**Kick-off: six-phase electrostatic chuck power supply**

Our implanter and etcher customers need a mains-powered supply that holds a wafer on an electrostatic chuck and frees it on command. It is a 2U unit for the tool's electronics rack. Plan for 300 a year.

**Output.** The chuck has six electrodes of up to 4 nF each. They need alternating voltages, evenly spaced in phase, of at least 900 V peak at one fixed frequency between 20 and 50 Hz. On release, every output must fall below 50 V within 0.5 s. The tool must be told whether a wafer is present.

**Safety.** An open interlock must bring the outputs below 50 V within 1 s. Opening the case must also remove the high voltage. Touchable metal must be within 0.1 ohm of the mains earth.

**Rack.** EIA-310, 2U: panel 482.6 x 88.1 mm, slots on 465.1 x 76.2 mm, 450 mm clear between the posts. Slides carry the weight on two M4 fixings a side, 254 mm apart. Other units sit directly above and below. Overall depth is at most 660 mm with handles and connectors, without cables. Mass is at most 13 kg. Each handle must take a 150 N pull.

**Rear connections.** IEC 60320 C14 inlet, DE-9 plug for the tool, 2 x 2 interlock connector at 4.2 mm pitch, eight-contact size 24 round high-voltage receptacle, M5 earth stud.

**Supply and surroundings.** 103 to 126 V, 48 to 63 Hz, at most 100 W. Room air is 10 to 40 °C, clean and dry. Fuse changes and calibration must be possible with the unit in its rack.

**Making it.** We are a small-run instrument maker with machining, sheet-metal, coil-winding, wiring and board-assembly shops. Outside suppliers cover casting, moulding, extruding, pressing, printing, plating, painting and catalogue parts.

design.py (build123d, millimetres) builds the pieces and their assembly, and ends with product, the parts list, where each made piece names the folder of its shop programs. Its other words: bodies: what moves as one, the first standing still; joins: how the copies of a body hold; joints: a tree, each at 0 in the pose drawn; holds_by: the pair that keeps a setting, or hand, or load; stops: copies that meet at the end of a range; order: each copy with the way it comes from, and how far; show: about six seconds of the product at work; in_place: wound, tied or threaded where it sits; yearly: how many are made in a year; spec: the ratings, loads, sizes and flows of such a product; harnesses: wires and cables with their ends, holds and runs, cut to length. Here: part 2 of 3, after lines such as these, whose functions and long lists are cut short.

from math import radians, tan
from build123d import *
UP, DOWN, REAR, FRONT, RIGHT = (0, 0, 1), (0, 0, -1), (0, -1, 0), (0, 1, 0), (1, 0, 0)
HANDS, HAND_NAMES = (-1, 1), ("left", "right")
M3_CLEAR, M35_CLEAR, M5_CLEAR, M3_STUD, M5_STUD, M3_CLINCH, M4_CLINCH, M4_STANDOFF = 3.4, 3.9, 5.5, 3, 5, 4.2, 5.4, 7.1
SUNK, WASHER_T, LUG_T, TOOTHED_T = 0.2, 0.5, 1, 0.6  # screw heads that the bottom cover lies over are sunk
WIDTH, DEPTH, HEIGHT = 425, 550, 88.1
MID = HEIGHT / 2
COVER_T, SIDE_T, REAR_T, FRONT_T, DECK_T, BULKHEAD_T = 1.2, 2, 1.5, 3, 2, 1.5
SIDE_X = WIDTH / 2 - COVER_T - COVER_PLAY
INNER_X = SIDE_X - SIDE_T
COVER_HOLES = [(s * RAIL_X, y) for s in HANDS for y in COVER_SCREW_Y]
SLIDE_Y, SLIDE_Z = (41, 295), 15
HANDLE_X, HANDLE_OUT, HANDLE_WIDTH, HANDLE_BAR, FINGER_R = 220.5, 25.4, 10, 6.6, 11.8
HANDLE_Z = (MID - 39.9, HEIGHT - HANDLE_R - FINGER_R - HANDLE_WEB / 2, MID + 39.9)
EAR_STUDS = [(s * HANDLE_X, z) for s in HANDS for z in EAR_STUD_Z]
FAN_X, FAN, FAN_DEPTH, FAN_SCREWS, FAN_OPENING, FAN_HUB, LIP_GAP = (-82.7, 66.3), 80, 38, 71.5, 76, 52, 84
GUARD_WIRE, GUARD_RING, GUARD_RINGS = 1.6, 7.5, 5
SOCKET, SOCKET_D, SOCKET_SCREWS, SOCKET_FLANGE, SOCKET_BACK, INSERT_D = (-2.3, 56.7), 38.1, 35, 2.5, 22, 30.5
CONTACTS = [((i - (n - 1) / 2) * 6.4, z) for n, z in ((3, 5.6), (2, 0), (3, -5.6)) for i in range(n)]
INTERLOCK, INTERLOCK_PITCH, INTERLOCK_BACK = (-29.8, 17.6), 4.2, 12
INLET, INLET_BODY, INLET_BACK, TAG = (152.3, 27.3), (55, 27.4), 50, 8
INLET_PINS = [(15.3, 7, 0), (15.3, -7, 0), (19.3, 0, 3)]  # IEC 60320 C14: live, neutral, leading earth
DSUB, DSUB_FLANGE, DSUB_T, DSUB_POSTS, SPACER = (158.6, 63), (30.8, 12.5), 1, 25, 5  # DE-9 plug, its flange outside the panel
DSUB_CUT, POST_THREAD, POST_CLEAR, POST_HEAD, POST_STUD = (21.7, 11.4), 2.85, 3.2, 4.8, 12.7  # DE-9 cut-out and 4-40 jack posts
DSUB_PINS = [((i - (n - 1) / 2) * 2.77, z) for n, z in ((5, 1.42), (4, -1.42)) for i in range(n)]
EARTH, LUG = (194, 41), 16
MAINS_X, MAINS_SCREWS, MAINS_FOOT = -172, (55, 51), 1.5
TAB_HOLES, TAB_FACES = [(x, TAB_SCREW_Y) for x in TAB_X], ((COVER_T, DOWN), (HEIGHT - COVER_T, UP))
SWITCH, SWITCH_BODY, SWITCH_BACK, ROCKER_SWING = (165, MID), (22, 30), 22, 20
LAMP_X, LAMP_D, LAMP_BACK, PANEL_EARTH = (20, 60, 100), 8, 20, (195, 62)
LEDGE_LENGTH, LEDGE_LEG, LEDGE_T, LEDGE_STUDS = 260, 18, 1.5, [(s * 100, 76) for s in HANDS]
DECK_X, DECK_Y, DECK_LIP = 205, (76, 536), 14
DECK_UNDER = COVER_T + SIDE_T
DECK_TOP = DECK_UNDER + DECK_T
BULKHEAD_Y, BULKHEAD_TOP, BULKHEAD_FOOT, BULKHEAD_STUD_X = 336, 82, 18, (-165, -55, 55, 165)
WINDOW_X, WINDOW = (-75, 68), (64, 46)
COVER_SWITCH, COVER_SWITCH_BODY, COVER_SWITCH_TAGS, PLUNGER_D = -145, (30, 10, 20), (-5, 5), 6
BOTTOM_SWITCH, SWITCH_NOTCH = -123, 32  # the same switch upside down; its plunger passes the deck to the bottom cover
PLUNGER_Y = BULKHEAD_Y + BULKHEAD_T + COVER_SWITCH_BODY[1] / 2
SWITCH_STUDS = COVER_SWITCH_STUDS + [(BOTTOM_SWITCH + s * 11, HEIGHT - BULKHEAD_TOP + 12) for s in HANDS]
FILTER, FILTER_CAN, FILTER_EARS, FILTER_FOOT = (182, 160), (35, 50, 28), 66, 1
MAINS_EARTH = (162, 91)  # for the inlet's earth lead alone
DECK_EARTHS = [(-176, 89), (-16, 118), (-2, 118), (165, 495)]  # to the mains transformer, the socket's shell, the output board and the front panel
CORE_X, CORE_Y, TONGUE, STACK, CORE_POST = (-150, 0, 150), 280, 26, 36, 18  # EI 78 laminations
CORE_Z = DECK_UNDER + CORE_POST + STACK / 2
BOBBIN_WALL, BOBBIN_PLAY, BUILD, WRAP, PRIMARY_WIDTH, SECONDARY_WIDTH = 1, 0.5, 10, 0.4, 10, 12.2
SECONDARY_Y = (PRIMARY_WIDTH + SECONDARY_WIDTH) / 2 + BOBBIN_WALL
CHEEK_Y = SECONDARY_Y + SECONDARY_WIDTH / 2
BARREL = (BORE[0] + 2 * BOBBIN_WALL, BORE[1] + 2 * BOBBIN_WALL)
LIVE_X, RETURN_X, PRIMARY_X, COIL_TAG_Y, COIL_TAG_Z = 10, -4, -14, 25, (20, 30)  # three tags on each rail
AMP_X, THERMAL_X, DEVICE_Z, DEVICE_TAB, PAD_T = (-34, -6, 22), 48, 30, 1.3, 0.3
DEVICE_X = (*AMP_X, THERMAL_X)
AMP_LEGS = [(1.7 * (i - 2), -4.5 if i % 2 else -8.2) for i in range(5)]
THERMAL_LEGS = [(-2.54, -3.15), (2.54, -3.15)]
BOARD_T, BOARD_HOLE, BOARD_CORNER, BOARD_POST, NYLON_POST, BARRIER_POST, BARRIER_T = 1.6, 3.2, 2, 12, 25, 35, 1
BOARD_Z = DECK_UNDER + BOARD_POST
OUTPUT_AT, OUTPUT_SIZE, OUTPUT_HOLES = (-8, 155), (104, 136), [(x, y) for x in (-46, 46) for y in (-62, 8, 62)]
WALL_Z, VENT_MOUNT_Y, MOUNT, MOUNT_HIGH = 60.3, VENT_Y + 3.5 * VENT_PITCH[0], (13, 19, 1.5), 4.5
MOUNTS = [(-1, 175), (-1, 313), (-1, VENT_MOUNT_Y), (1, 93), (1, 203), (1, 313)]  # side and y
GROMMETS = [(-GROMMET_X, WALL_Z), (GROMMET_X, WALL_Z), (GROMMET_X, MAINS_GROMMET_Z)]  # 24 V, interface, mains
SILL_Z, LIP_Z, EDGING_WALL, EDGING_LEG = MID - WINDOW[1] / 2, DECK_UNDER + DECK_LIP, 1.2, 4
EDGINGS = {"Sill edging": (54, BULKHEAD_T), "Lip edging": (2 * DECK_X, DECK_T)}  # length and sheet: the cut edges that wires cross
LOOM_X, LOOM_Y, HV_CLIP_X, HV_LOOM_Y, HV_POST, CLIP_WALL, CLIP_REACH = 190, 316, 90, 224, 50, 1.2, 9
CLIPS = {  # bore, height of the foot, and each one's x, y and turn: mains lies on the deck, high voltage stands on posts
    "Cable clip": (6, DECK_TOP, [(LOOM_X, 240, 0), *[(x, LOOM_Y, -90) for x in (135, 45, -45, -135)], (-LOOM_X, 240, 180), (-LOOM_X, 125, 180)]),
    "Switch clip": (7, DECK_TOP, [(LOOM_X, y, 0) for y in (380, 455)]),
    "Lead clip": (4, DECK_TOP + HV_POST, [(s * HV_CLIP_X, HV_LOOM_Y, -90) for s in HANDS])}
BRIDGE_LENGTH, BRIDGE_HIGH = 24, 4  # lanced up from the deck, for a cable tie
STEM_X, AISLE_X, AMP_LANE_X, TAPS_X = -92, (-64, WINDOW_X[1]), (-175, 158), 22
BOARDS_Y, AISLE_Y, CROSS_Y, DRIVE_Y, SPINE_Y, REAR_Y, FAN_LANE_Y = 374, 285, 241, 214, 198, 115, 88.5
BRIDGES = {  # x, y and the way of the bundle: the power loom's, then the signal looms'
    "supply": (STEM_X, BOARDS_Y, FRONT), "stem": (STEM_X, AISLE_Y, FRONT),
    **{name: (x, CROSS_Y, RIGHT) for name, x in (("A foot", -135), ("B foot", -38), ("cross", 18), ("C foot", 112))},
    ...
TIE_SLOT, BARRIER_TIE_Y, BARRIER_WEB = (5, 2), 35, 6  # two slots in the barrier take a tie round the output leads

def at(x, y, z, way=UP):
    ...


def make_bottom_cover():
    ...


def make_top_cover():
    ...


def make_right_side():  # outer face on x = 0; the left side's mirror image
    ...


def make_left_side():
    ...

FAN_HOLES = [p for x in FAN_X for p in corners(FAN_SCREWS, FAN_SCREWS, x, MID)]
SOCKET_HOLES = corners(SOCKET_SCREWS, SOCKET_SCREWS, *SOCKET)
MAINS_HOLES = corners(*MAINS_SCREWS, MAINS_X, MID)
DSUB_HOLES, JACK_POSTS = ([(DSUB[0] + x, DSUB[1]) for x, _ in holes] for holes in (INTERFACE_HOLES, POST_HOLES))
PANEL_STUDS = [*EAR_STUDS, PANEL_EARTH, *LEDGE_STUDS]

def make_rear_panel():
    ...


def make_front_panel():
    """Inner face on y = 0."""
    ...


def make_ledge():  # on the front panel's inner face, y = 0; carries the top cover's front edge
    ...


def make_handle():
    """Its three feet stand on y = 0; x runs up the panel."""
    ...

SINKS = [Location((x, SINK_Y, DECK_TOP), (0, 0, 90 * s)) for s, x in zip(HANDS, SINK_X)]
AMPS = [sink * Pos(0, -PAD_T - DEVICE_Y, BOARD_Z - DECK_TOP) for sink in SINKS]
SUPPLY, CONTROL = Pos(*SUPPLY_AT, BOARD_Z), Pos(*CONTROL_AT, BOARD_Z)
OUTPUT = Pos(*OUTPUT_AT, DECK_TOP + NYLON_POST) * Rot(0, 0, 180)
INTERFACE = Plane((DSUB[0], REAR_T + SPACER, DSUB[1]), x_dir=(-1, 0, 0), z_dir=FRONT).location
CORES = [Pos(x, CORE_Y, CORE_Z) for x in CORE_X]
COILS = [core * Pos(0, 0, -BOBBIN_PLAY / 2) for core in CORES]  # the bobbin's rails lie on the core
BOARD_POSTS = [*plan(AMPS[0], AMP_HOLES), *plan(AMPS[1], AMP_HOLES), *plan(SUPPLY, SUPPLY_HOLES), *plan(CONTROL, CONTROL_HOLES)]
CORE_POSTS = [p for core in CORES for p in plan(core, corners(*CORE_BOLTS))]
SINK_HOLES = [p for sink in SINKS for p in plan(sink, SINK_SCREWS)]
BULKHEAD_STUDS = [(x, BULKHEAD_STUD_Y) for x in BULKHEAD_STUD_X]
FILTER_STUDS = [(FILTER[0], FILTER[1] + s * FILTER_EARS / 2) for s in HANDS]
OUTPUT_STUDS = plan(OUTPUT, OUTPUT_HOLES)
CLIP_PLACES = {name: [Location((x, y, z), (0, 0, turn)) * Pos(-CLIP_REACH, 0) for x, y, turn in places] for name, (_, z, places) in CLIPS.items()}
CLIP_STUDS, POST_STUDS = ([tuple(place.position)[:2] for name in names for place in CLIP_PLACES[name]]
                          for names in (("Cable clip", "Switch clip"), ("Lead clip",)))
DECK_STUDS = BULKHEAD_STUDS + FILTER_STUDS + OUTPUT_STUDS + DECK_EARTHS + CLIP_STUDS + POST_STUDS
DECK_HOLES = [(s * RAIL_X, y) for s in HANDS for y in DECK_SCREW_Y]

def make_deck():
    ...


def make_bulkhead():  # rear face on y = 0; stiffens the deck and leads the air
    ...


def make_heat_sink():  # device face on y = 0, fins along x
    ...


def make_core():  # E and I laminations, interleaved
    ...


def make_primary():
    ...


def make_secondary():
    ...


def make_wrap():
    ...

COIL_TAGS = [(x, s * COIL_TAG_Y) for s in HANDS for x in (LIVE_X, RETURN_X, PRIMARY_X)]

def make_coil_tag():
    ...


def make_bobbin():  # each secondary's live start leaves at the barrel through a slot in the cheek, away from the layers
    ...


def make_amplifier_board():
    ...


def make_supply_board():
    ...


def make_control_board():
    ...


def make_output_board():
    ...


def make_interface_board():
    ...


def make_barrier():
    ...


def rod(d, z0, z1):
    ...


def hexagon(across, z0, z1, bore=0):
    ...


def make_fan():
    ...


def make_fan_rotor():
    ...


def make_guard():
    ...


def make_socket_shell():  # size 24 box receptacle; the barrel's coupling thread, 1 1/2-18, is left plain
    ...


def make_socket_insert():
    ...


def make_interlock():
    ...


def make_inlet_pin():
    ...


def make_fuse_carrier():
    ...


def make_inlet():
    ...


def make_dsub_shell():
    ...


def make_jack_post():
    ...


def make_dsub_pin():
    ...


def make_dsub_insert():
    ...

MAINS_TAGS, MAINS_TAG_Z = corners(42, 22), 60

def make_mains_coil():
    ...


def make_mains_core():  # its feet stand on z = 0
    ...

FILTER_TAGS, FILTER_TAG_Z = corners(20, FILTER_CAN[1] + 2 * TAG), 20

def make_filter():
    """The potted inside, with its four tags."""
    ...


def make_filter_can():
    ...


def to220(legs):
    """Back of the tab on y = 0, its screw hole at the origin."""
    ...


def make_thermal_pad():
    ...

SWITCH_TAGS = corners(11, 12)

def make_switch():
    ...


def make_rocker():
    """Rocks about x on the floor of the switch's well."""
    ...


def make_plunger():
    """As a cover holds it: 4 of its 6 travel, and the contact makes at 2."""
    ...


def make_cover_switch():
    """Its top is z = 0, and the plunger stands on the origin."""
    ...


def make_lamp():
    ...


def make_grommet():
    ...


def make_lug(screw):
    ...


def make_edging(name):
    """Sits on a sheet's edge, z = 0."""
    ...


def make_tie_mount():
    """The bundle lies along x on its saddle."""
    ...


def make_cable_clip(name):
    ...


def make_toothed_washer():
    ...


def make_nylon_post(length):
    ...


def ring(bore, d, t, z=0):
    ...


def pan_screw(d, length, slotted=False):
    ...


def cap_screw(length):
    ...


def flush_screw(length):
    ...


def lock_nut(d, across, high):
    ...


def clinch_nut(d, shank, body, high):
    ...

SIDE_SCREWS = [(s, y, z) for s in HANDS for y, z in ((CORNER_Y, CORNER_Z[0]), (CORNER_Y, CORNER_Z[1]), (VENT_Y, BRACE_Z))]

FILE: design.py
HANDLE_SCREWS = [(s * HANDLE_X, DEPTH - t, z) for z, t in zip(HANDLE_Z, (COVER_T, SIDE_T, COVER_T)) for s in HANDS]
DEVICES = [sink * Pos(x, 0, DEVICE_Z) for sink in SINKS for x in DEVICE_X]
BARRIER_Z = DECK_TOP + NYLON_POST + BOARD_T + BARRIER_POST
COVER_SWITCH_AT = Pos(COVER_SWITCH, PLUNGER_Y, BULKHEAD_TOP)
BOTTOM_SWITCH_AT = at(BOTTOM_SWITCH, PLUNGER_Y, HEIGHT - BULKHEAD_TOP, DOWN)
PIVOT = (SWITCH[0], DEPTH + FRONT_T - 3, SWITCH[1])
MAINS = at(MAINS_X, REAR_T, MID, FRONT)


def outside(x, z, off=0):
    return at(x, -off, z, REAR)


def inside(x, z, off=0):
    return at(x, REAR_T + off, z, FRONT)


FRAME_LUG, SHELL_LUG = inside(*MAINS_HOLES[1], MAINS_FOOT) * Rot(0, 0, 180), inside(*SOCKET_HOLES[0], SOCKET_FLANGE)
PANEL_LUG = at(PANEL_EARTH[0], DEPTH, PANEL_EARTH[1], REAR) * Rot(0, 0, 180)
MAINS_LUG, *DECK_LUGS = [at(*p, DECK_TOP) * Rot(0, 0, turn) for p, turn in zip((MAINS_EARTH, *DECK_EARTHS), (-90, -90, 180, 180, -90))]


if __name__ == "__main__":
    m3x6, m3x8, m3x12, m4x45 = pan_screw(3, 6), cap_screw(8), pan_screw(3, 12), pan_screw(4, 45)
    m35x50, m35x12, m5x12, flush = pan_screw(3.5, 50), pan_screw(3.5, 12), pan_screw(5, 12, True), flush_screw(6)
    m3_lock, m35_lock, m5_lock = lock_nut(3, 5.5, 4), lock_nut(3.5, 6, 4.5), lock_nut(5, 8, 6.2)
    m3_clinch, m4_clinch = clinch_nut(3, M3_CLINCH, 6.3, 1.5), clinch_nut(4, M4_CLINCH, 7.9, 2)
    washer, stud, lamp, wrap, tag = ring(3.2, 7, WASHER_T), rod(M3_STUD, 0, 10), make_lamp(), make_wrap(), make_coil_tag()
    handle, sink, amplifier, pad = make_handle(), make_heat_sink(), make_amplifier_board(), make_thermal_pad()
    core, bobbin, primary, secondary = make_core(), make_bobbin(), make_primary(), make_secondary()
    fan, rotor, guard, op_amp, cut_out = make_fan(), make_fan_rotor(), make_guard(), to220(AMP_LEGS), to220(THERMAL_LEGS)
    assembly = Compound(children=[
        Location() * make_rear_panel(),  # Rear panel-1
        Pos(-SIDE_X, 0, 0) * make_left_side(),  # Left side-1
        Pos(SIDE_X, 0, 0) * make_right_side(),  # Right side-1
        Location() * make_bottom_cover(),  # Bottom cover-1
        Pos(0, 0, HEIGHT) * make_top_cover(),  # Top cover-1
        Pos(0, DEPTH, 0) * make_front_panel(),  # Front panel-1
        Pos(0, DEPTH, 0) * make_ledge(),  # Ledge-1
        *[Location((s * HANDLE_X, DEPTH + FRONT_T, 0), (0, -90, 0)) * handle for s in HANDS],  # Handle
        Pos(0, 0, DECK_UNDER) * make_deck(),  # Deck-1
        Pos(0, BULKHEAD_Y, 0) * make_bulkhead(),  # Bulkhead-1
        *[place * sink for place in SINKS],  # Heat sink
        *[place * core for place in CORES],  # Core
        *[place * bobbin for place in COILS],  # Bobbin
        *[place * Pos(*p) * tag for place in COILS for p in COIL_TAGS],  # Bobbin tag
        *[place * primary for place in COILS],  # Primary winding
        *[place * Pos(0, s * SECONDARY_Y, 0) * secondary for place in COILS for s in HANDS],  # Secondary winding
        *[place * Pos(0, s * SECONDARY_Y, 0) * wrap for place in COILS for s in HANDS],  # Coil wrap
        *[place * amplifier for place in AMPS],  # Amplifier board
        SUPPLY * make_supply_board(),  # Supply board-1
        CONTROL * make_control_board(),  # Control board-1
        OUTPUT * make_output_board(),  # Output board-1
        INTERFACE * make_interface_board(),  # Interface board-1
        OUTPUT * Pos(0, 0, BOARD_T + BARRIER_POST) * make_barrier(),  # Barrier-1
        *[place * pad for place in DEVICES],  # Thermal pad
        *[place * Pos(x, -PAD_T, DEVICE_Z) * op_amp for place in SINKS for x in AMP_X],  # Power op-amp
        *[place * Pos(THERMAL_X, -PAD_T, DEVICE_Z) * cut_out for place in SINKS],  # Thermal switch
        *[inside(x, MID) * fan for x in FAN_X],  # Fan
        *[inside(x, MID) * rotor for x in FAN_X],  # Fan rotor
        *[outside(x, MID) * guard for x in FAN_X],  # Finger guard
        outside(*SOCKET) * make_socket_shell(),  # Output socket-1
        outside(*SOCKET) * make_socket_insert(),  # Socket insert-1
        outside(*INTERLOCK) * make_interlock(),  # Interlock connector-1
        outside(*INLET) * make_inlet(),  # Mains inlet-1
        outside(*INLET) * make_fuse_carrier(),  # Fuse carrier-1
        *[outside(*INLET) * Pos(*p) * make_inlet_pin() for p in INLET_PINS],  # Inlet pin
        outside(*DSUB) * make_dsub_shell(),  # D-sub shell-1
        outside(*DSUB) * make_dsub_insert(),  # D-sub insert-1
        *[outside(*DSUB) * Pos(*p) * make_dsub_pin() for p in DSUB_PINS],  # D-sub pin
        *[outside(*p, DSUB_T) * make_jack_post() for p in JACK_POSTS],  # Jack post
        MAINS * make_mains_core(),  # Mains transformer frame-1
        MAINS * make_mains_coil(),  # Mains transformer-1
        Pos(*FILTER, DECK_TOP) * make_filter_can(),  # Filter can-1
        Pos(*FILTER, DECK_TOP) * make_filter(),  # Mains filter-1
        at(SWITCH[0], DEPTH + FRONT_T, SWITCH[1], FRONT) * make_switch(),  # Power switch-1
        at(*PIVOT, FRONT) * make_rocker(),  # Rocker-1
        *[place * make_cover_switch() for place in (COVER_SWITCH_AT, BOTTOM_SWITCH_AT)],  # Cover switch
        *[place * make_plunger() for place in (COVER_SWITCH_AT, BOTTOM_SWITCH_AT)],  # Switch plunger
        *[at(x, BULKHEAD_Y, z, FRONT) * rod(M3_STUD, 0, 18) for x, z in SWITCH_STUDS],  # Switch stud
        *[at(x, BULKHEAD_Y + BULKHEAD_T + COVER_SWITCH_BODY[1], z, FRONT) * m3_lock for x, z in SWITCH_STUDS],  # Switch nut
        at(LAMP_X[0], DEPTH + FRONT_T, MID, FRONT) * lamp,  # Wafer lamp-1
        at(LAMP_X[1], DEPTH + FRONT_T, MID, FRONT) * lamp,  # High-voltage lamp-1
        at(LAMP_X[2], DEPTH + FRONT_T, MID, FRONT) * lamp,  # Power lamp-1
        *[at(x, DEPTH, MID, REAR) * hexagon(13, 0, 4, LAMP_D) for x in LAMP_X],  # Lamp nut
        *[at(x, BULKHEAD_Y, z, FRONT) * make_grommet() for x, z in GROMMETS],  # Grommet
        *[Pos(x, BULKHEAD_Y, SILL_Z) * make_edging("Sill edging") for x in WINDOW_X],  # Sill edging
        Pos(0, DECK_Y[0], LIP_Z) * make_edging("Lip edging"),  # Lip edging-1
        *[at(s * INNER_X, y, WALL_Z, (-s, 0, 0)) * make_tie_mount() for s, y in MOUNTS],  # Tie mount
        *[place * make_lug(3) for place in (PANEL_LUG, *DECK_LUGS)],  # Panel earth lug
        *[place * make_cable_clip("Cable clip") for place in CLIP_PLACES["Cable clip"]],  # Cable clip
        *[place * make_cable_clip("Switch clip") for place in CLIP_PLACES["Switch clip"]],  # Switch clip
        *[place * make_cable_clip("Lead clip") for place in CLIP_PLACES["Lead clip"]],  # Lead clip
        *[at(*p, DECK_TOP) * make_nylon_post(HV_POST) for p in POST_STUDS],  # Lead post
        *[at(*p, DECK_TOP + HV_POST + 2 * CLIP_WALL) * hexagon(5.5, 0, 6, 3) for p in POST_STUDS],  # Clip nut
        *[place * make_lug(5) for place in (MAINS_LUG, FRAME_LUG)],  # Earth lug
        SHELL_LUG * make_lug(3.5),  # Socket lug-1
        *[place * rod(M5_STUD, 0, 12) for place in (outside(*EARTH, -REAR_T), at(*MAINS_EARTH, DECK_UNDER))],  # Earth stud
        at(*MAINS_EARTH, DECK_TOP + LUG_T) * m5_lock,  # Earth lock nut-1
        outside(*EARTH) * make_toothed_washer(),  # Earth washer-1
        outside(*EARTH, TOOTHED_T) * hexagon(8, 0, 4.7, 5),  # Earth nut-1
        outside(*EARTH, TOOTHED_T + 4.7) * Rot(0, 0, 30) * hexagon(8, 0, 2.7, 5),  # Earth thin nut-1
        *[outside(*p, GUARD_WIRE) * m35x50 for p in FAN_HOLES],  # Fan screw
        *[outside(*p) * m35x12 for p in SOCKET_HOLES],  # Socket screw
        *[inside(*p, FAN_DEPTH) * m35_lock for p in FAN_HOLES],  # Lock nut
        *[inside(*p, SOCKET_FLANGE + LUG_T * (i == 0)) * m35_lock for i, p in enumerate(SOCKET_HOLES)],  # Lock nut
        *[outside(*p) * m5x12 for p in MAINS_HOLES],  # Slotted screw
        *[inside(*p, MAINS_FOOT + LUG_T * (i == 1)) * m5_lock for i, p in enumerate(MAINS_HOLES)],  # Transformer nut
        *[outside(*p) * m3x12 for p in DSUB_HOLES],  # Interface screw
        *[inside(*p) * ring(3.2, 6, SPACER) for p in DSUB_HOLES + JACK_POSTS],  # Spacer
        *[inside(*p, SPACER + BOARD_T) * washer for p in DSUB_HOLES],  # Spring washer
        *[inside(*p, SPACER + BOARD_T + WASHER_T) * hexagon(5.5, 0, 2.4, 3) for p in DSUB_HOLES],  # Interface nut
        *[inside(*p, SPACER + BOARD_T) * washer for p in JACK_POSTS],  # Post washer
        *[inside(*p, SPACER + BOARD_T + WASHER_T) * hexagon(4.75, 0, 1.6, POST_THREAD) for p in JACK_POSTS],  # Post nut
        *[at(s * (INNER_X - REAR_T), y, z, (-s, 0, 0)) * m3_clinch for s, y, z in SIDE_SCREWS],  # Flange nut
        *[at(*p, z - REAR_T * out[2], (0, 0, -out[2])) * m3_clinch for z, out in TAB_FACES for p in TAB_HOLES],  # Flange nut
        *[at(s * SIDE_X, y, z, (s, 0, 0)) * washer for s, y, z in SIDE_SCREWS],  # Side washer
        *[at(s * (SIDE_X + WASHER_T), y, z, (s, 0, 0)) * m3x6 for s, y, z in SIDE_SCREWS],  # Side screw
        *[at(s * INNER_X, y, SLIDE_Z, (-s, 0, 0)) * m4_clinch for s in HANDS for y in SLIDE_Y],  # Slide nut
        *[at(*p, DECK_UNDER) * m3_clinch for p in COVER_HOLES],  # Lower rail nut
        *[at(*p, HEIGHT - DECK_UNDER, DOWN) * m3_clinch for p in COVER_HOLES],  # Upper rail nut
        *[at(*p, DECK_TOP) * m3_clinch for p in DECK_HOLES],  # Deck nut
        *[at(*p, DECK_UNDER + SUNK, DOWN) * flush_screw(8) for p in SINK_HOLES],  # Sink screw
        *[at(*p, COVER_T + SUNK, DOWN) * flush for p in DECK_HOLES],  # Flush screw
        *[at(*p, z, way) * flush for z, way in ((0, DOWN), (HEIGHT, UP)) for p in COVER_HOLES + TAB_HOLES],  # Flush screw
        *[at(x, DEPTH + FRONT_T, z, REAR) * stud for x, z in PANEL_STUDS],  # Panel stud
        *[at(x, DEPTH - SIDE_T, z, REAR) * m3_lock for x, z in EAR_STUDS],  # Panel nut
        at(PANEL_EARTH[0], DEPTH - LUG_T, PANEL_EARTH[1], REAR) * m3_lock,  # Panel nut-5
        *[at(x, DEPTH - LEDGE_T, z, REAR) * m3_lock for x, z in LEDGE_STUDS],  # Panel nut
        *[at(*p, REAR) * washer for p in HANDLE_SCREWS],  # Handle washer
        *[at(x, y - WASHER_T, z, REAR) * m3x12 for x, y, z in HANDLE_SCREWS],  # Handle screw
        *[at(*p, DECK_UNDER) * stud for p in DECK_STUDS],  # Deck stud
        *[at(*p, DECK_TOP + BULKHEAD_T) * m3_lock for p in BULKHEAD_STUDS],  # Stud nut
        *[at(*p, DECK_TOP + FILTER_FOOT) * m3_lock for p in FILTER_STUDS],  # Stud nut
        *[at(*p, DECK_TOP + LUG_T) * m3_lock for p in DECK_EARTHS],  # Stud nut
        *[at(*p, DECK_TOP + 2 * CLIP_WALL) * m3_lock for p in CLIP_STUDS],  # Stud nut
        *[at(*p, DECK_TOP) * make_nylon_post(NYLON_POST) for p in OUTPUT_STUDS],  # Nylon post
        *[at(*p, BARRIER_Z - BARRIER_POST) * make_nylon_post(BARRIER_POST) for p in OUTPUT_STUDS],  # Barrier post
        *[at(*p, BARRIER_Z + BARRIER_T) * hexagon(5.5, 0, 6, 3) for p in OUTPUT_STUDS],  # Barrier nut
        *[at(*p, DECK_UNDER) * ring(3, M3_CLINCH, BOARD_POST) for p in BOARD_POSTS],  # Board standoff
        *[at(*p, BOARD_Z + BOARD_T) * washer for p in BOARD_POSTS],  # Spring washer
        *[at(*p, BOARD_Z + BOARD_T + WASHER_T) * m3x6 for p in BOARD_POSTS],  # Board screw
        *[at(*p, DECK_UNDER) * ring(4, M4_STANDOFF, CORE_POST) for p in CORE_POSTS],  # Core standoff
        *[at(*p, CORE_Z + STACK / 2) * ring(4.3, 9, WASHER_T) for p in CORE_POSTS],  # Core washer
        *[at(*p, CORE_Z + STACK / 2 + WASHER_T) * m4x45 for p in CORE_POSTS],  # Core bolt
        *[place * at(0, -PAD_T - DEVICE_TAB, 0, REAR) * washer for place in DEVICES],  # Spring washer
        *[place * at(0, -PAD_T - DEVICE_TAB - WASHER_T, 0, REAR) * m3x8 for place in DEVICES],  # Device screw
    ])


# Wiring. In a run, a number is the free length to the next end or hold, and a point is where the fitter leads it.
MAINS_AMPS, AC_AMPS, RAIL_AMPS, COIL_AMPS, FAN_AMPS, LOGIC_AMPS = 1.6, 3.3, 2.5, 0.9, 0.33, 0.2
LOOP_AMPS, SIGNAL_AMPS, HV_AMPS = 0.05, 0.02, 0.005
MAINS_WIRE, HV_WIRE, RETURN_WIRE = "AWG18 600 V", "AWG20 silicone 5 kV", "AWG22 silicone 3 kV"  # a return floats if its plug is off
SPIRAL = "grey spiral"  # wherever a loom is tied to the deck; branches leave between its turns
PHASES, COLOURS = "ABC", ("brown", "red", "orange", "yellow", "violet", "blue", "white")
CASE_BUILT, OUTPUT_FITTED = "Earth lock nut-1", "Barrier post-1"  # the steps after which panels and output board are wired


def xyz(place, *offset):
    return [round(c, 2) for c in (place * Pos(*offset)).position]


def heading(place):
    return [round(c) for c in place.y_axis.direction]


def plug(board, ref, copy=1, **more):
    return {"board": f"{board} board-{copy}", "ref": f"J{ref}", **more}


def end(on, by, out, *pins, **more):
    """Wire ends 1, 2 and so on at the given places."""
    middle = [round(sum(c) / len(pins), 2) for c in zip(*pins)]
    return {"on": on, "by": by, "at": middle, "out": out, **({"pins": dict(zip("12345678", pins))} if pins[1:] else {}), **more}


def lug(copy, on, size, place):
    return end(on, f"ring M{size}", heading(place), xyz(place, 0, LUG, 2), drawn=copy)


def ties(d, *names):
    """Ties round the deck's bridges and a bundle d across."""
    return {name: {"tie": "Deck-1", "at": [*BRIDGES[name][:2], DECK_TOP + BRIDGE_HIGH + d / 2], "along": BRIDGES[name][2]} for name in names}


def wall_ties(d, side):
    return {f"mount {i}": {"tie": f"Tie mount-{i}", "at": [s * (INNER_X - MOUNT_HIGH - d / 2), y, WALL_Z], "along": FRONT}
            for i, (s, y) in enumerate(MOUNTS, 1) if s == side}


def clips(name):
    return {f"{name.lower()} {i}": {"by": f"{name}-{i}", "at": xyz(place, CLIP_REACH, 0, CLIPS[name][0] / 2 + CLIP_WALL), "along": heading(place)}
            for i, place in enumerate(CLIP_PLACES[name], 1)}


def grommet(i, aside):
    return GROMMETS[i][0] + aside, BULKHEAD_Y, GROMMETS[i][1]


def sill(x):
    return x, BULKHEAD_Y, SILL_Z + 8


def covered(cover, *runs):
    return [{"via": via, "cover": cover} for via in runs]


def one_to_one(a, b, *wires):
    """Pin 1 to pin 1 and so on, each wire as net, kind and amps."""
    return [[net, f"{a}.{i}", f"{b}.{i}", kind, amps] for i, (net, kind, amps) in enumerate(wires, 1)]


def twelve_volts(a, b, amps, minus="GND"):
    return one_to_one(a, b, ("+12V", "AWG24 red", amps), (minus, "AWG24 black", amps))


def signals(a, b, nets):
    """The last net is the common one, in black."""
    return one_to_one(a, b, *[(net, f"AWG24 {colour}", SIGNAL_AMPS) for net, colour in zip(nets, (*COLOURS[:len(nets) - 1], "black"))])


def harness(name, after, ends, holds, runs, wires):
    return {"name": name, "after": after, "ends": ends, "holds": holds, "runs": runs, "wires": wires}


def inlet_tags(*pins):
    return end("Mains inlet-1", "spade 4.8", FRONT, *[(INLET[0] + x, INLET_BACK + TAG / 2, INLET[1] + z) for x, z, _ in pins])

def mains_looms():
    """Fully insulated receptacles throughout. The sleeve is the second insulation where low-voltage looms pass."""
    def pair(a, b, stage):
        return one_to_one(a, b, (f"L_{stage}", f"{MAINS_WIRE} brown", MAINS_AMPS), (f"N_{stage}", f"{MAINS_WIRE} blue", MAINS_AMPS))

    line, load = (end("Mains filter-1", "spade 6.3", (0, s, 0),
                      *[(FILTER[0] - x, FILTER[1] + y - s * TAG / 2, DECK_TOP + FILTER_TAG_Z) for x, y in tags])
                  for s, tags in zip(HANDS, (FILTER_TAGS[:2], FILTER_TAGS[2:])))
    upper, lower = (end("Power switch-1", "spade 6.3", REAR, *[(SWITCH[0] + x, DEPTH + FRONT_T - SWITCH_BACK + TAG / 2, MID - z) for x, z in tags],
                        after=CASE_BUILT) for tags in (SWITCH_TAGS[:2], SWITCH_TAGS[2:]))
    primary, secondary = (end("Mains transformer-1", "spade 4.8", FRONT, *[xyz(MAINS, *p, MAINS_TAG_Z - TAG / 2) for p in MAINS_TAGS[i::2]],
                              after=CASE_BUILT) for i in (0, 1))
    return [
        harness("Inlet leads", CASE_BUILT, {"inlet": inlet_tags(*INLET_PINS[:2]), "filter": line}, {},
                [["inlet", 60, "filter"]], pair("inlet", "filter", "FUSED")),
        harness("Mains loom", "Stud nut-1", {"filter": load, "switch in": upper, "switch out": lower, "primary": primary},
                clips("Cable clip") | clips("Switch clip"),
                covered("sleeve", ["filter", 48, "cable clip 1", 146, (LOOM_X + 1, 300, 11), grommet(2, 4), "switch clip 1", 75, "switch clip 2"],
                        ["switch clip 2", 92, "switch in"], ["switch clip 2", 85, "switch out"],
                        ["switch clip 1", 108, grommet(2, -4), (168, LOOM_Y + 2, 15), "cable clip 2", 90, "cable clip 3", 90, "cable clip 4",
                         90, "cable clip 5", 126, (15 - LOOM_X, LOOM_Y, 9), (-LOOM_X - 1, LOOM_Y - 15, 9), "cable clip 6",
                         115, "cable clip 7", 72, "primary"]),
                pair("filter", "switch in", "FILTERED") + pair("switch out", "primary", "SWITCHED")),
        harness("24 V pair", CASE_BUILT, {"secondary": secondary, "supply": plug("Supply", 1)}, wall_ties(4.8, -1),
                covered("twisted", ["secondary", 128, (-175, 120, WALL_Z), "mount 1", 138, "mount 2", 147, grommet(0, -6), "mount 3",
                                    124, (-188, 478, WALL_Z), (-172, 455, 58), (-162, 420, 54), "supply"]),
                one_to_one("secondary", "supply", ("AC1", "AWG18 black", AC_AMPS), ("AC2", "AWG18 grey", AC_AMPS)))]


def earth_leads():
    studs = [lug(f"Panel earth lug-{i + 2}", f"Deck stud-{DECK_STUDS.index(p) + 1}", 3, DECK_LUGS[i]) for i, p in enumerate(DECK_EARTHS)]
    leads = {  # the inlet's has more slack than live and neutral, so it parts last
        "Inlet": ("PE", inlet_tags(INLET_PINS[2]), lug("Earth lug-1", "Earth stud-2", 5, MAINS_LUG), 75, (194, 74, 27), (199, 90, 14)),
        "Transformer": ("PE", lug("Earth lug-2", "Slotted screw-2", 5, FRAME_LUG), studs[0], 122, (-137, 14, 46), (-137, 74, 26), (-144, 88, 12)),
        "Socket": ("PE", lug("Socket lug-1", "Socket screw-1", 3.5, SHELL_LUG), studs[1], 112, (-16, 20, 13), (-16, 76, 24)),
        "Output board": ("GND", plug("Output", 7, by="flag 2.8", out=REAR, after=OUTPUT_FITTED), studs[2], 56, (1, 78, 30), (-2, 88, 15)),
        "Front panel": ("PE", lug("Panel earth lug-1", "Panel stud-5", 3, PANEL_LUG), studs[3], 85, (196, 530, 30), (196, 503, 14))}
    return [harness(f"{name} earth", "Earth lug-1", {"part": part, "deck": stud}, {}, [["part", *way, "deck"]],
                    [[net, "part.1", "deck.1", f"{MAINS_WIRE} green-yellow"]]) for name, (net, part, stud, *way) in leads.items()]


def tag_nets(k, i):
    """Live, return and primary on transformer k's rear or front rail."""
    lane = 5 - 2 * k + i
    return f"HV{lane}", "CHARGE" if lane == 1 else "GND", f"{PHASES[k]}_{('START', 'FINISH')[i]}"


def coil_tags(k, i, *xs):
    """Hooked through tags of transformer k's rear or front rail, soldered and sleeved."""
    y, z, out = ((-COIL_TAG_Y - 0.3, COIL_TAG_Z[1] - 2, REAR), (COIL_TAG_Y, COIL_TAG_Z[1], UP))[i]
    return end(f"Bobbin-{k + 1}", "solder", out, *[xyz(COILS[k], x, y, z) for x in xs])


def coil_tape(k, x, d):
    """Holds the front rail's leads on the rear secondary's wrap."""
    return {"by": "tape", "on": f"Coil wrap-{2 * k + 1}", "at": xyz(COILS[k], x, -SECONDARY_Y, BARREL[1] / 2 + BUILD + 1 + d / 2), "along": FRONT}


def fan_plug(i, toward_fan, mate):
    """Half of the inline pair by which a fan is changed without opening the loom."""
    x = BRIDGES[f"{HAND_NAMES[i]} lip"][0] + 34 * HANDS[i]
    return {"by": "JST SM 2", "at": [x, FAN_LANE_Y - 3, LIP_Z], "out": [toward_fan * HANDS[i], 0, 0], "row": FRONT, "mates": mate}


def power_loom():
    """From the supply board to amplifiers, fans and interlocks, and from the step-up transformers to amplifiers and output board."""
    ends = {"loop": plug("Supply", 4, keyed="label"), "cover": plug("Supply", 8, keyed="label"),
            "interlock": end("Rear panel-1", "Mini-Fit 2x2", FRONT, (INTERLOCK[0], INTERLOCK_BACK, INTERLOCK[1]), row=RIGHT,
                             drawn="Interlock connector-1", after="Interlock connector-1"),
            **{name: end(f"Cover switch-{i}", "spade 4.8", out,
                         *[xyz(place, x, 0, -COVER_SWITCH_BODY[2] - TAG / 2) for x in COVER_SWITCH_TAGS])
               for i, (name, out, place) in enumerate((("cover switch", DOWN, COVER_SWITCH_AT), ("bottom switch", UP, BOTTOM_SWITCH_AT)), 1)}}
    holds = {**ties(7, "supply", "stem", "B foot"), **ties(6.4, "spine", "fork"), **ties(5.8, "A foot", "cross", "C foot", "left rear"),
             **ties(5, "left near", "right near"), **ties(4, "left far", "right far"), **ties(2.8, "right rear", "left lip", "right lip"),
             "tee": {"at": [STEM_X, CROSS_Y, 13], "along": RIGHT}, "returns": {"at": [-32, 76, 40], "along": UP}}
    runs = [*covered(SPIRAL, ["supply", 97, sill(STEM_X), "stem", 45, "tee", 43, "A foot", 64, (-166, 235, 11), "left near", 56, "left far"],
                     ["tee", 54, "B foot", 56, "cross", 94, "C foot", 71, (150, 236, 11), "right near", 56, "right far"],
                     ["B foot", 62, (-14, 232, 11), "spine", 43, "fork", 48, "left rear", 54, (-32, 85, 22), "returns"],
                     ["fork", 46, "right rear"]),
            ["loop", 48, "supply"], ["cover", 48, "supply"], ["cover switch", 82, (-130, 356, 27), "supply"],
            ["bottom switch", 76, (-115, 354, 50), (-100, 361, 26), "supply"],
            ["left rail", 80, "supply"], ["right rail", 62, "supply"], ["left 12 V", 50, "supply"], ["right 12 V", 56, "supply"],
            ["left near", 56, "left power"], ["left far", 56, "left coils"], ["right near", 56, "right coils"], ["right far", 56, "right power"],
            ["left rear", 116, (-24, 78, 24), (-33, 50, 34), "interlock"]]
    wires = [*one_to_one("loop", "interlock", *[(net, "AWG24 orange", LOOP_AMPS) for net in ("LOOP1", "LOOP2")]),
             *[[net, a, b, "AWG24 yellow", LOOP_AMPS] for net, a, b in (  # the two cover switches are in series
                 ("LOOP2", "cover.1", "cover switch.1"), ("COVERS", "cover switch.2", "bottom switch.1"), ("LOOP3", "cover.2", "bottom switch.2"))]]
    for i, (side, there, back) in enumerate(zip(HAND_NAMES, ("LOOP3", "LOOP4"), ("LOOP4", "LOOP"))):
        ends |= {f"{side} rail": plug("Supply", 2 + i, keyed="label"), f"{side} 12 V": plug("Supply", 5 + i, keyed="label"),
                 f"{side} power": plug("Amplifier", 1, i + 1), f"{side} coils": plug("Amplifier", 3, i + 1),
                 f"{side} fan": fan_plug(i, -1, f"{side.title()} fan lead.plug")}
        runs += [*covered(SPIRAL, [f"{side} rear", 62, (OUTPUT_AT[0] + 42 * HANDS[i], FAN_LANE_Y - 1, 13), f"{side} lip"]),
                 [f"{side} lip", 25, f"{side} fan"]]
        wires += [*one_to_one(f"{side} rail", f"{side} power", ("RAIL>+34V", "AWG20 red", RAIL_AMPS), ("GND", "AWG20 black", RAIL_AMPS),
                              (f"{there}>LOOP1", "AWG22 orange", LOOP_AMPS), (f"{back}>LOOP2", "AWG22 orange", LOOP_AMPS)),
                  *twelve_volts(f"{side} 12 V", f"{side} fan", FAN_AMPS)]
    for k, (p, x, colour) in enumerate(zip(PHASES, CORE_X, ("violet", "yellow", "grey"))):
        ends[f"{p} return"] = plug("Output", 10 - k, keyed="label", after=OUTPUT_FITTED)
        holds |= {f"{p} tape": coil_tape(k, PRIMARY_X - 5, 3.2), f"{p} riser": {"at": [x - 12, CROSS_Y, 46], "along": UP}}
        runs += [[f"{p} foot", 50, f"{p} riser", 28, f"{p} start"], ["returns", 32, f"{p} return"],
                 [f"{p} riser", 46, (x + PRIMARY_X - 5, 248, 69), f"{p} tape", 44, f"{p} finish"]]
        for i, (side, rail) in enumerate(zip(HAND_NAMES, ("start", "finish"))):
            ends[f"{p} {rail}"] = coil_tags(k, i, PRIMARY_X, RETURN_X)
            _, back, primary = tag_nets(k, i)
            wires += [[f"COIL_{p}>{primary}", f"{side} coils.{k + 1}", f"{p} {rail}.1", f"AWG22 {colour}", COIL_AMPS],
                      [back, f"{p} return.{i + 1}", f"{p} {rail}.2", f"{RETURN_WIRE} white", HV_AMPS]]
    return harness("Power loom", "Core bolt-1", ends, holds, runs, wires)


def unit_leads():
    leads = []
    for i, (side, s, x) in enumerate(zip(HAND_NAMES, HANDS, FAN_X)):
        ends = {"fan": end(f"Fan-{i + 1}", "lead", FRONT, (x + 29 * s, REAR_T + FAN_DEPTH, MID - 29)), "plug": fan_plug(i, 1, f"Power loom.{side} fan")}
        leads.append(harness(f"{side.title()} fan lead", CASE_BUILT, ends, {}, covered("twisted", ["fan", 62, "plug"]),
                             twelve_volts("fan", "plug", FAN_AMPS)))
    for i, (name, x, net) in enumerate(zip(LAMPS, LAMP_X, ("WAFER_LAMP", "HV_LAMP", "GND"))):
        ends = {"lamp": end(f"{name}-1", "lead", REAR, (x, DEPTH + FRONT_T - LAMP_BACK, MID)),
                "plug": plug("Control", 6 + i, keyed="reaches only its own header")}
        leads.append(harness(f"{name} lead", CASE_BUILT, ends, {}, covered("twisted", ["lamp", 45, "plug"]),
                             twelve_volts("lamp", "plug", SIGNAL_AMPS, net)))
    return leads


def signal_looms():
    """They only cross mains and power loom, above both. The taps run midway between two opposite phases."""
    def drive(side):
        return signals("drive", "amplifier", [*[f"{side}_{p}>DRIVE_{p}" for p in PHASES], "MID"])

    (left, right), over = AISLE_X, DECK_TOP + 16
    return [
        harness("Left signal loom", "Nylon post-1", {"drive": plug("Control", 2, keyed="label"), "amplifier": plug("Amplifier", 2)},
                ties(3.4, "left front", "left aisle", "left drive"),
                covered("twisted", ["drive", 100, "left front"], ["left drive", 120, (-138, 210, 36), (-150, 175, 50), "amplifier"]) +
                covered(SPIRAL, ["left front", 98, sill(left), "left aisle", 109, (left, CROSS_Y, over), (-78, 218, 18), "left drive"]),
                drive("LEFT")),
        harness("Right signal loom", "Nylon post-1",
                {"drive": plug("Control", 3, keyed="label"), "amplifier": plug("Amplifier", 2, 2),
                 "monitor": plug("Control", 4), "output": plug("Output", 5, after=OUTPUT_FITTED)},
                ties(5.8, "right front", "right aisle") | ties(3.4, "right drive") | ties(4.8, "taps 1", "taps 2"),
                covered("twisted", ["drive", 85, "right front"], ["right drive", 115, (130, 209, 34), (134, 175, 50), "amplifier"],
                        ["monitor", 75, "right front"], ["taps 2", 105, (TAPS_X, 105, 16), (TAPS_X, 85, 23), (20, 75, 40), "output"]) +
                covered(SPIRAL, ["right front", 97, sill(right), "right aisle", 98, (72, CROSS_Y, over), (82, 219, 18), "right drive"],
                        ["right aisle", 106, (52, CROSS_Y, over), (28, 224, 18), "taps 1", 64, (TAPS_X, 166, 17), "taps 2"]),
                drive("RIGHT") + signals("monitor", "output", [*[f"TAP{i}" for i in range(1, 7)], "SENSE", "GND"])),
        harness("Interface loom", CASE_BUILT, {"rear": plug("Interface", 1), "control": plug("Control", 5)},
                wall_ties(4.4, 1) | ties(4.4, "interface"),
                covered("twisted", ["rear", 98, "mount 4", 110, "mount 5", 110, "mount 6"], ["interface", 72, "control"]) +
                covered(SPIRAL, ["mount 6", 124, grommet(1, 5), (172, 372, 42), "interface"]),
                signals("control", "rear", "+12V READY CLAMP WAFER SET MONITOR GND".split())),
        harness("Board link", "Board screw-1", {"supply": plug("Supply", 7), "control": plug("Control", 1)}, {},
                covered("ties", ["supply", 70, "control"]),
                one_to_one("supply", "control", ("+12V", "AWG24 red", LOGIC_AMPS), ("LOOP", "AWG24 orange", LOOP_AMPS),
                           ("COIL", "AWG24 yellow", LOOP_AMPS), *[("GND", "AWG24 black", LOGIC_AMPS)] * 2))]


def high_voltage_leads():
    """They stand in the air, over all other looms, and end in ferrules in the output board's screw plugs, every other pole empty."""
    looms = []
    left, right = clips("Lead clip").values()
    ways = ((left, [66], [70], [66, (-56, HV_LOOM_Y + 2, 60)]), ({"at": [6, HV_LOOM_Y + 8, 63], "along": FRONT}, [24], [41], [38]),
            (right, [94, (150, HV_LOOM_Y + 2, 64)], [112, (165, 240, 70), (146, HV_LOOM_Y - 1, 64)], [86, (42, HV_LOOM_Y + 2, 60)]))
    for k, (fork, from_rear, from_tape, to_plug) in enumerate(ways):
        ends = {"plug": plug("Output", 3 - k, by="ferrule", out=UP, keyed="coding pin"),
                "rear": coil_tags(k, 0, LIVE_X), "front": coil_tags(k, 1, LIVE_X)}
        runs = [["rear", *from_rear, "fork"], ["front", 44, "tape", *from_tape, "fork"], *covered("red sleeve", ["fork", *to_plug, "plug"])]
        looms.append(harness(f"Phase {PHASES[k]} leads", OUTPUT_FITTED, ends, {"tape": coil_tape(k, LIVE_X + 7, 2), "fork": fork}, runs,
                             [[tag_nets(k, i)[0], f"{rail}.1", f"plug.{1 + 2 * i}", f"{HV_WIRE} red", HV_AMPS]
                              for i, rail in enumerate(("rear", "front"))]))
    socket = end("Socket insert-1", "lead", FRONT, *[(SOCKET[0] + x, SOCKET_BACK, SOCKET[1] + z) for x, z in CONTACTS])
    hung = {"tie": "Barrier-1", "at": xyz(OUTPUT, 0, BARRIER_TIE_Y, BOARD_T + BARRIER_POST - 3), "along": FRONT, "after": "Barrier nut-1"}
    return [*looms, harness(
        "Output leads", OUTPUT_FITTED, {"socket": socket, "phases": plug("Output", 4, by="ferrule", out=UP), "common": plug("Output", 6)},
        {"barrier": hung, "fork": {"at": [SOCKET[0], 55, SOCKET[1]], "along": FRONT}},
        [["socket", 33, "fork", 50, "common"], *covered("ties", ["fork", 67, "barrier"]), ["barrier", 48, "phases"]],
        [*[[f"OUT{i}", f"phases.{2 * i - 1}", f"socket.{pin}", f"{HV_WIRE} red", HV_AMPS] for i, pin in enumerate((8, 3, 7, 2, 6, 1), 1)],
         *[["GND", f"common.{i}", f"socket.{pin}", f"{HV_WIRE} {colour}", HV_AMPS] for i, pin, colour in ((1, 5, "black"), (2, 4, "white"))]])]


def winding_ends():
    """The windings' own ends in PTFE sleeves. A live start leaves at the barrel through the cheek's slot; the primary's ends cross the wrap."""
    low, top, tip = BARREL[1] / 2 + 0.5, BARREL[1] / 2 + BUILD, COIL_TAG_Z[1]
    looms = []
    for k, coil in enumerate(COILS):
        ends, runs, wires = {}, [], []
        for i, s in enumerate(HANDS):
            secondary = (f"Secondary winding-{2 * k + i + 1}", "AWG32 PTFE white", HV_AMPS)
            primary = (f"Primary winding-{k + 1}", "AWG22 PTFE violet", COIL_AMPS)
            tails = ((secondary, CHEEK_Y, low, 1, 8, tip - 6, 0), (secondary, CHEEK_Y, top - 0.5, 0, 6, tip - 3, 0),
                     (primary, 3, top, 1, 25, tip - 2, 1))
            for j, ((on, *kind), y, z, leaves, length, to, arrives) in enumerate(tails):
                n, x = 3 * i + j + 1, COIL_TAGS[j][0]
                ends |= {f"end {n}": end(on, "lead", (0, s, leaves), xyz(coil, x, s * y, z)),
                         f"tag {n}": end(f"Bobbin tag-{6 * k + n}", "solder", (0, -s, arrives), xyz(coil, x, s * (COIL_TAG_Y - 0.3), to))}
                runs.append([f"end {n}", length, f"tag {n}"])
                wires += one_to_one(f"end {n}", f"tag {n}", (tag_nets(k, i)[j], *kind))
        looms.append(harness(f"Transformer {PHASES[k]} ends", f"Coil wrap-{2 * k + 1}", ends, {}, runs, wires))
    return looms


def some(name, *numbers):
    """Copies 1 to n of a piece, or from a to b."""
    first, last = (1, *numbers)[-2:]
    return [f"{name}-{i}" for i in range(first, last + 1)]


def put(copies, way=UP, travel=100):
    return {"put": [copies] if isinstance(copies, str) else copies, "from": way, "travel": travel}


def joined(copies, to, how):
    return [[copy, to, how] for copy in copies]


def made(folder, material="aluminium 5052-H32", finish="aluminium", **more):
    return {"folder": folder, "material": material, "finish": finish, **more}


def unit(name, material, finish, grams, **more):
    return {"bought": name, "material": material, "finish": finish, "grams": grams, **more}


def thread(d, pitch, z0, z1, male=True):
    return {"male": male, "d": d, "pitch": pitch, "from": [0, 0, z0], "to": [0, 0, z1]}


def fastener(name, *threads):
    return {"bought": name, "material": "stainless steel 304", "finish": "stainless steel", "threads": list(threads)}


FAN_UNIT = "axial fan 80 x 80 x 38, 12 V DC 4 W, ball bearings, with leads"
SOCKET_UNIT = "high-voltage receptacle, 8 contacts, 5 kV, shell size 24, with potted leads"
INLET_UNIT = "snap-in IEC C14 mains inlet 250 V with voltage selector and fuses 5 x 20 T1.6 A"  # wired for 115 V only
DSUB_UNIT, SWITCH_UNIT = "D-sub DE-9 plug, straight, long tails", "snap-in rocker switch, two poles, 250 V 10 A"
MAINS_UNIT, FILTER_UNIT = "mains transformer 115 V to 24 V, 80 VA, with thermal fuse", "mains filter 250 V 3 A"
BOBBIN_UNIT = "three-chamber bobbin EI 78 x 36, with lead slots and six solder tags"
COVER_UNIT = "door interlock switch, normally open, plunger with 6 mm travel, 30 V 3 A"
LAMPS = {"Wafer lamp": "amber", "High-voltage lamp": "red", "Power lamp": "green"}
SIDES = ("Left side-1", "Right side-1")
DECK_INSERTS = [*some("Deck stud", len(DECK_STUDS)), *some("Board standoff", len(BOARD_POSTS)), *some("Core standoff", 12), "Earth stud-2"]

product = {
    "name": "Electrostatic chuck power supply",
    "yearly": 300,
    "pieces": {
        **{name: made(name.lower().replace(" ", "_")) for name in
           ("Rear panel", "Left side", "Right side", "Bottom cover", "Top cover", "Deck", "Bulkhead", "Ledge")},
        "Front panel": made("front_panel", finish="#b9b3a6 paint"),
        "Handle": made("handle", "aluminium 6061-T6"),
        "Heat sink": made("heat_sink", "aluminium 6063-T6", "black anodised aluminium"),
        "Core": made("core", "electrical steel M400-50A", "steel"),
        "Primary winding": made("primary", "copper winding", "copper"),
        "Secondary winding": made("secondary", "copper winding", "copper"),
        **{f"{name} board": made(f"{name.lower()}_board", "FR4", "green plastic") for name in
           ("Amplifier", "Supply", "Control", "Output", "Interface")},
        "Barrier": made("barrier", "PC V0", "clear"),
        "Bobbin": unit(BOBBIN_UNIT, "PA6-GF30 V0", "white plastic", 26),
        "Bobbin tag": unit(BOBBIN_UNIT, "brass C260", "tin", 0.15),
        "Coil wrap": unit("polyester insulating tape 12 mm, 5 kV, six laps", "polyester film", "yellow plastic", 1.3),
        "Cover switch": unit(COVER_UNIT, "PBT-GF30 V0", "black plastic", 9),
        "Switch plunger": unit(COVER_UNIT, "PBT-GF30 V0", "white plastic", 0.5),
        "Thermal pad": unit("adhesive silicone thermal pad TO-220", "silicone", "grey rubber", 0.2),
        "Power op-amp": unit("power op-amp LM675T, TO-220-5, 4 W", "copper", "black plastic", 2),  # its tab is at 0 V and needs no bush
        "Thermal switch": unit("thermal switch TO-220, opens at 85 C", "copper", "black plastic", 2),
        "Fan": unit(FAN_UNIT, "PBT-GF30 V0", "black plastic", 110),
        "Fan rotor": unit(FAN_UNIT, "PBT-GF30 V0", "black plastic", 60),
        "Finger guard": unit("wire finger guard 80 mm", "mild steel S235", "chrome", 16),
        "Output socket": unit(SOCKET_UNIT, "aluminium 6061-T6", "nickel", 35),
        "Socket insert": unit(SOCKET_UNIT, "silicone", "#b8400f rubber", 25),
        "Interlock connector": unit("snap-in panel connector 2 x 2, 4.2 pitch", "PA6", "#e6dcb4 plastic", 3),
        "Mains inlet": unit(INLET_UNIT, "PA6-GF30 V0", "black plastic", 45),
        "Fuse carrier": unit(INLET_UNIT, "PA6-GF30 V0", "red plastic", 8),
        "Inlet pin": unit(INLET_UNIT, "brass C260", "nickel", 1.4),
        "D-sub shell": unit(DSUB_UNIT, "steel DC01", "nickel", 6),
        "D-sub insert": unit(DSUB_UNIT, "PBT-GF30 V0", "black plastic", 1.5),
        "D-sub pin": unit(DSUB_UNIT, "brass C260", "gold", 0.1),
        "Mains transformer": unit(MAINS_UNIT, "PA6-GF30 V0", "yellow plastic", 400),
        "Mains transformer frame": unit(MAINS_UNIT, "electrical steel M400-50A", "blackened steel", 900),
        "Mains filter": unit(FILTER_UNIT, "PBT-GF30 V0", "blue plastic", 45),
        "Filter can": unit(FILTER_UNIT, "steel DC01", "zinc steel", 25),
        "Power switch": unit(SWITCH_UNIT, "PA6 V0", "black plastic", 11),
        "Rocker": unit(SWITCH_UNIT, "PA6 V0", "black plastic", 2),
        **{name: unit(f"{colour} LED panel lamp M8, 12 V 0.15 W, with leads", "PC", f"{colour} plastic", 3, threads=[thread(LAMP_D, 0.75, 0, -12)])
           for name, colour in LAMPS.items()},
        "Grommet": unit("rubber grommet 25 x 1.5, bore 21", "rubber EPDM", "black rubber", 2),
        **{name: unit(f"adhesive-lined rubber U-channel for {t} sheet, cut to {length}", "rubber EPDM", "black rubber", round(length / 60, 1))
           for name, (length, t) in EDGINGS.items()},
        "Tie mount": unit("adhesive cable tie mount 13 x 19", "PA6", "white plastic", 0.5),
        "Earth lug": unit("toothed ring terminal M5", "copper", "tin", 1.5),
        "Panel earth lug": unit("toothed ring terminal M3", "copper", "tin", 1),
        "Socket lug": unit("toothed ring terminal M3.5", "copper", "tin", 1),
        "Earth washer": fastener("toothed lock washer DIN 6797 A, M5"),
        "Jack post": fastener("D-sub jack post 4-40, stud 12.7", thread(POST_THREAD, 0.635, 0, -POST_STUD),
                              thread(POST_THREAD, 0.635, POST_HEAD, 0.8, False)),
        "Post nut": fastener("small-pattern nut 4-40", thread(POST_THREAD, 0.635, 0, 1.6, False)),
        "Spacer": unit("spacer 3.2 x 6 x 5", "aluminium 6061-T6", "aluminium", 0.3),
        **{name: unit(f"nylon P-clip {bore}, for M3", "PA6", "white plastic", 0.5) for name, (bore, *_) in CLIPS.items()},
        **{name: unit("nylon long nut M3 x 6", "PA6", "white plastic", 0.15, threads=[thread(3, 0.5, 0, 6, False)])
           for name in ("Barrier nut", "Clip nut")},
        **{name: unit(f"nylon standoff M3 x {length}, male-female", "PA6", "white plastic", grams,
                      threads=[thread(3, 0.5, length, length + 8), thread(3, 0.5, 0, 10, False)])
           for name, length, grams in (("Nylon post", NYLON_POST, 0.8), ("Barrier post", BARRIER_POST, 1.1), ("Lead post", HV_POST, 1.5))},
        "Fan screw": fastener("cross-recess pan head screw M3.5 x 50", thread(3.5, 0.6, 0, -50)),
        "Socket screw": fastener("pan head screw ISO 7045, M3.5 x 12", thread(3.5, 0.6, 0, -12)),
        "Lock nut": fastener("nylon-insert nut M3.5", thread(3.5, 0.6, 0, 4.5, False)),
        "Slotted screw": fastener("slotted pan head screw ISO 1580, M5 x 12", thread(5, 0.8, 0, -12)),
        **{name: fastener(f"cross-recess 100 degree flat head screw M3 x {length}, with locking patch", thread(3, 0.5, -1.2, -length))
           for name, length in (("Flush screw", 6), ("Sink screw", 8))},
        **{name: {"bought": size, "finish": "zinc steel"} for size, names in {
            "ISO7045 M3x6": ["Side screw", "Board screw"], "ISO4762 M3x8": ["Device screw"], "ISO7045 M4x45": ["Core bolt"],
            "ISO7045 M3x12": ["Interface screw", "Handle screw"], "DIN137 M3": ["Side washer", "Handle washer", "Spring washer", "Post washer"],
            "DIN137 M4": ["Core washer"], "ISO4032 M3": ["Interface nut"], "ISO10511 M3": ["Panel nut", "Stud nut", "Switch nut"],
            "ISO7040 M5": ["Transformer nut", "Earth lock nut"], "ISO4035 M8x0.75": ["Lamp nut"], "STUD M5x12": ["Earth stud"],
            "ISO4035 M5": ["Earth thin nut"], "ISO4032 M5": ["Earth nut"], "STUD M3x10": ["Panel stud", "Deck stud"], "STUD M3x18": ["Switch stud"],
            "CLINCH M3": ["Flange nut", "Lower rail nut", "Upper rail nut", "Deck nut"], "CLINCH M4": ["Slide nut"],
            "STANDOFF M3x12": ["Board standoff"], "STANDOFF M4x18": ["Core standoff"]}.items() for name in names},
    },
    "bodies": {"case": [], "left rotor": ["Fan rotor-1"], "right rotor": ["Fan rotor-2"], "rocker": ["Rocker-1"]},
    "joins": [
        # Self-clinching parts hold by the sheet that flows into their undercuts, not by interference
        *joined(DECK_INSERTS + some("Deck nut", 6), "Deck-1", "press"),
        *joined(some("Flange nut", 2) + some("Flange nut", 4, 5) + some("Flange nut", 7, 12) + ["Earth stud-1"], "Rear panel-1", "press"),
        *joined(["Flange nut-3", "Flange nut-6", *some("Switch stud", 4)], "Bulkhead-1", "press"),
        *joined(some("Panel stud", 7), "Front panel-1", "press"),
        *[j for i, side in enumerate(SIDES) for name in ("Slide nut", "Lower rail nut", "Upper rail nut")
          for j in joined(some(name, 2 * i + 1, 2 * i + 2), side, "press")],
        *joined(["Mains inlet-1", "Interlock connector-1"], "Rear panel-1", "snap"),
        *joined(some("Grommet", 3), "Bulkhead-1", "snap"),
        *joined(some("Sill edging", 2), "Bulkhead-1", "glue"), ["Lip edging-1", "Deck-1", "glue"],
        *[[f"Tie mount-{i}", SIDES[s > 0], "glue"] for i, (s, _) in enumerate(MOUNTS, 1)],
        ["Power switch-1", "Front panel-1", "snap"],
        *joined(some("D-sub pin", 9), "Interface board-1", "solder"),
        *[j for i in (1, 2) for j in joined([*some("Power op-amp", 3 * i - 2, 3 * i), f"Thermal switch-{i}"], f"Amplifier board-{i}", "solder")],
        *[j for i in (1, 2) for j in joined(some("Thermal pad", 4 * i - 3, 4 * i), f"Heat sink-{i}", "glue")],
        *[j for i in (1, 2, 3) for j in
          joined([f"Primary winding-{i}", *some("Secondary winding", 2 * i - 1, 2 * i), f"Core-{i}"], f"Bobbin-{i}", "glue")],
        *[[f"Coil wrap-{i}", f"Secondary winding-{i}", "glue"] for i in range(1, 7)],
    ],
    "joints": [
        *[{"name": f"{side} fan", "type": "hinge", "on": "case", "moves": f"{side} rotor", "at": [x, 20, MID], "axis": FRONT}
          for side, x in zip(HAND_NAMES, FAN_X)],
        {"name": "power", "type": "hinge", "on": "case", "moves": "rocker", "at": PIVOT, "axis": [1, 0, 0],
         "range": [0, ROCKER_SWING], "holds_by": ["Rocker-1", "Power switch-1"]},
    ],
    "stops": [{"joint": "power", "at": angle, "between": ["Rocker-1", "Power switch-1"]} for angle in (0, ROCKER_SWING)],
    "harnesses": [*mains_looms(), *earth_leads(), power_loom(), *unit_leads(), *signal_looms(), *high_voltage_leads(), *winding_ends()],
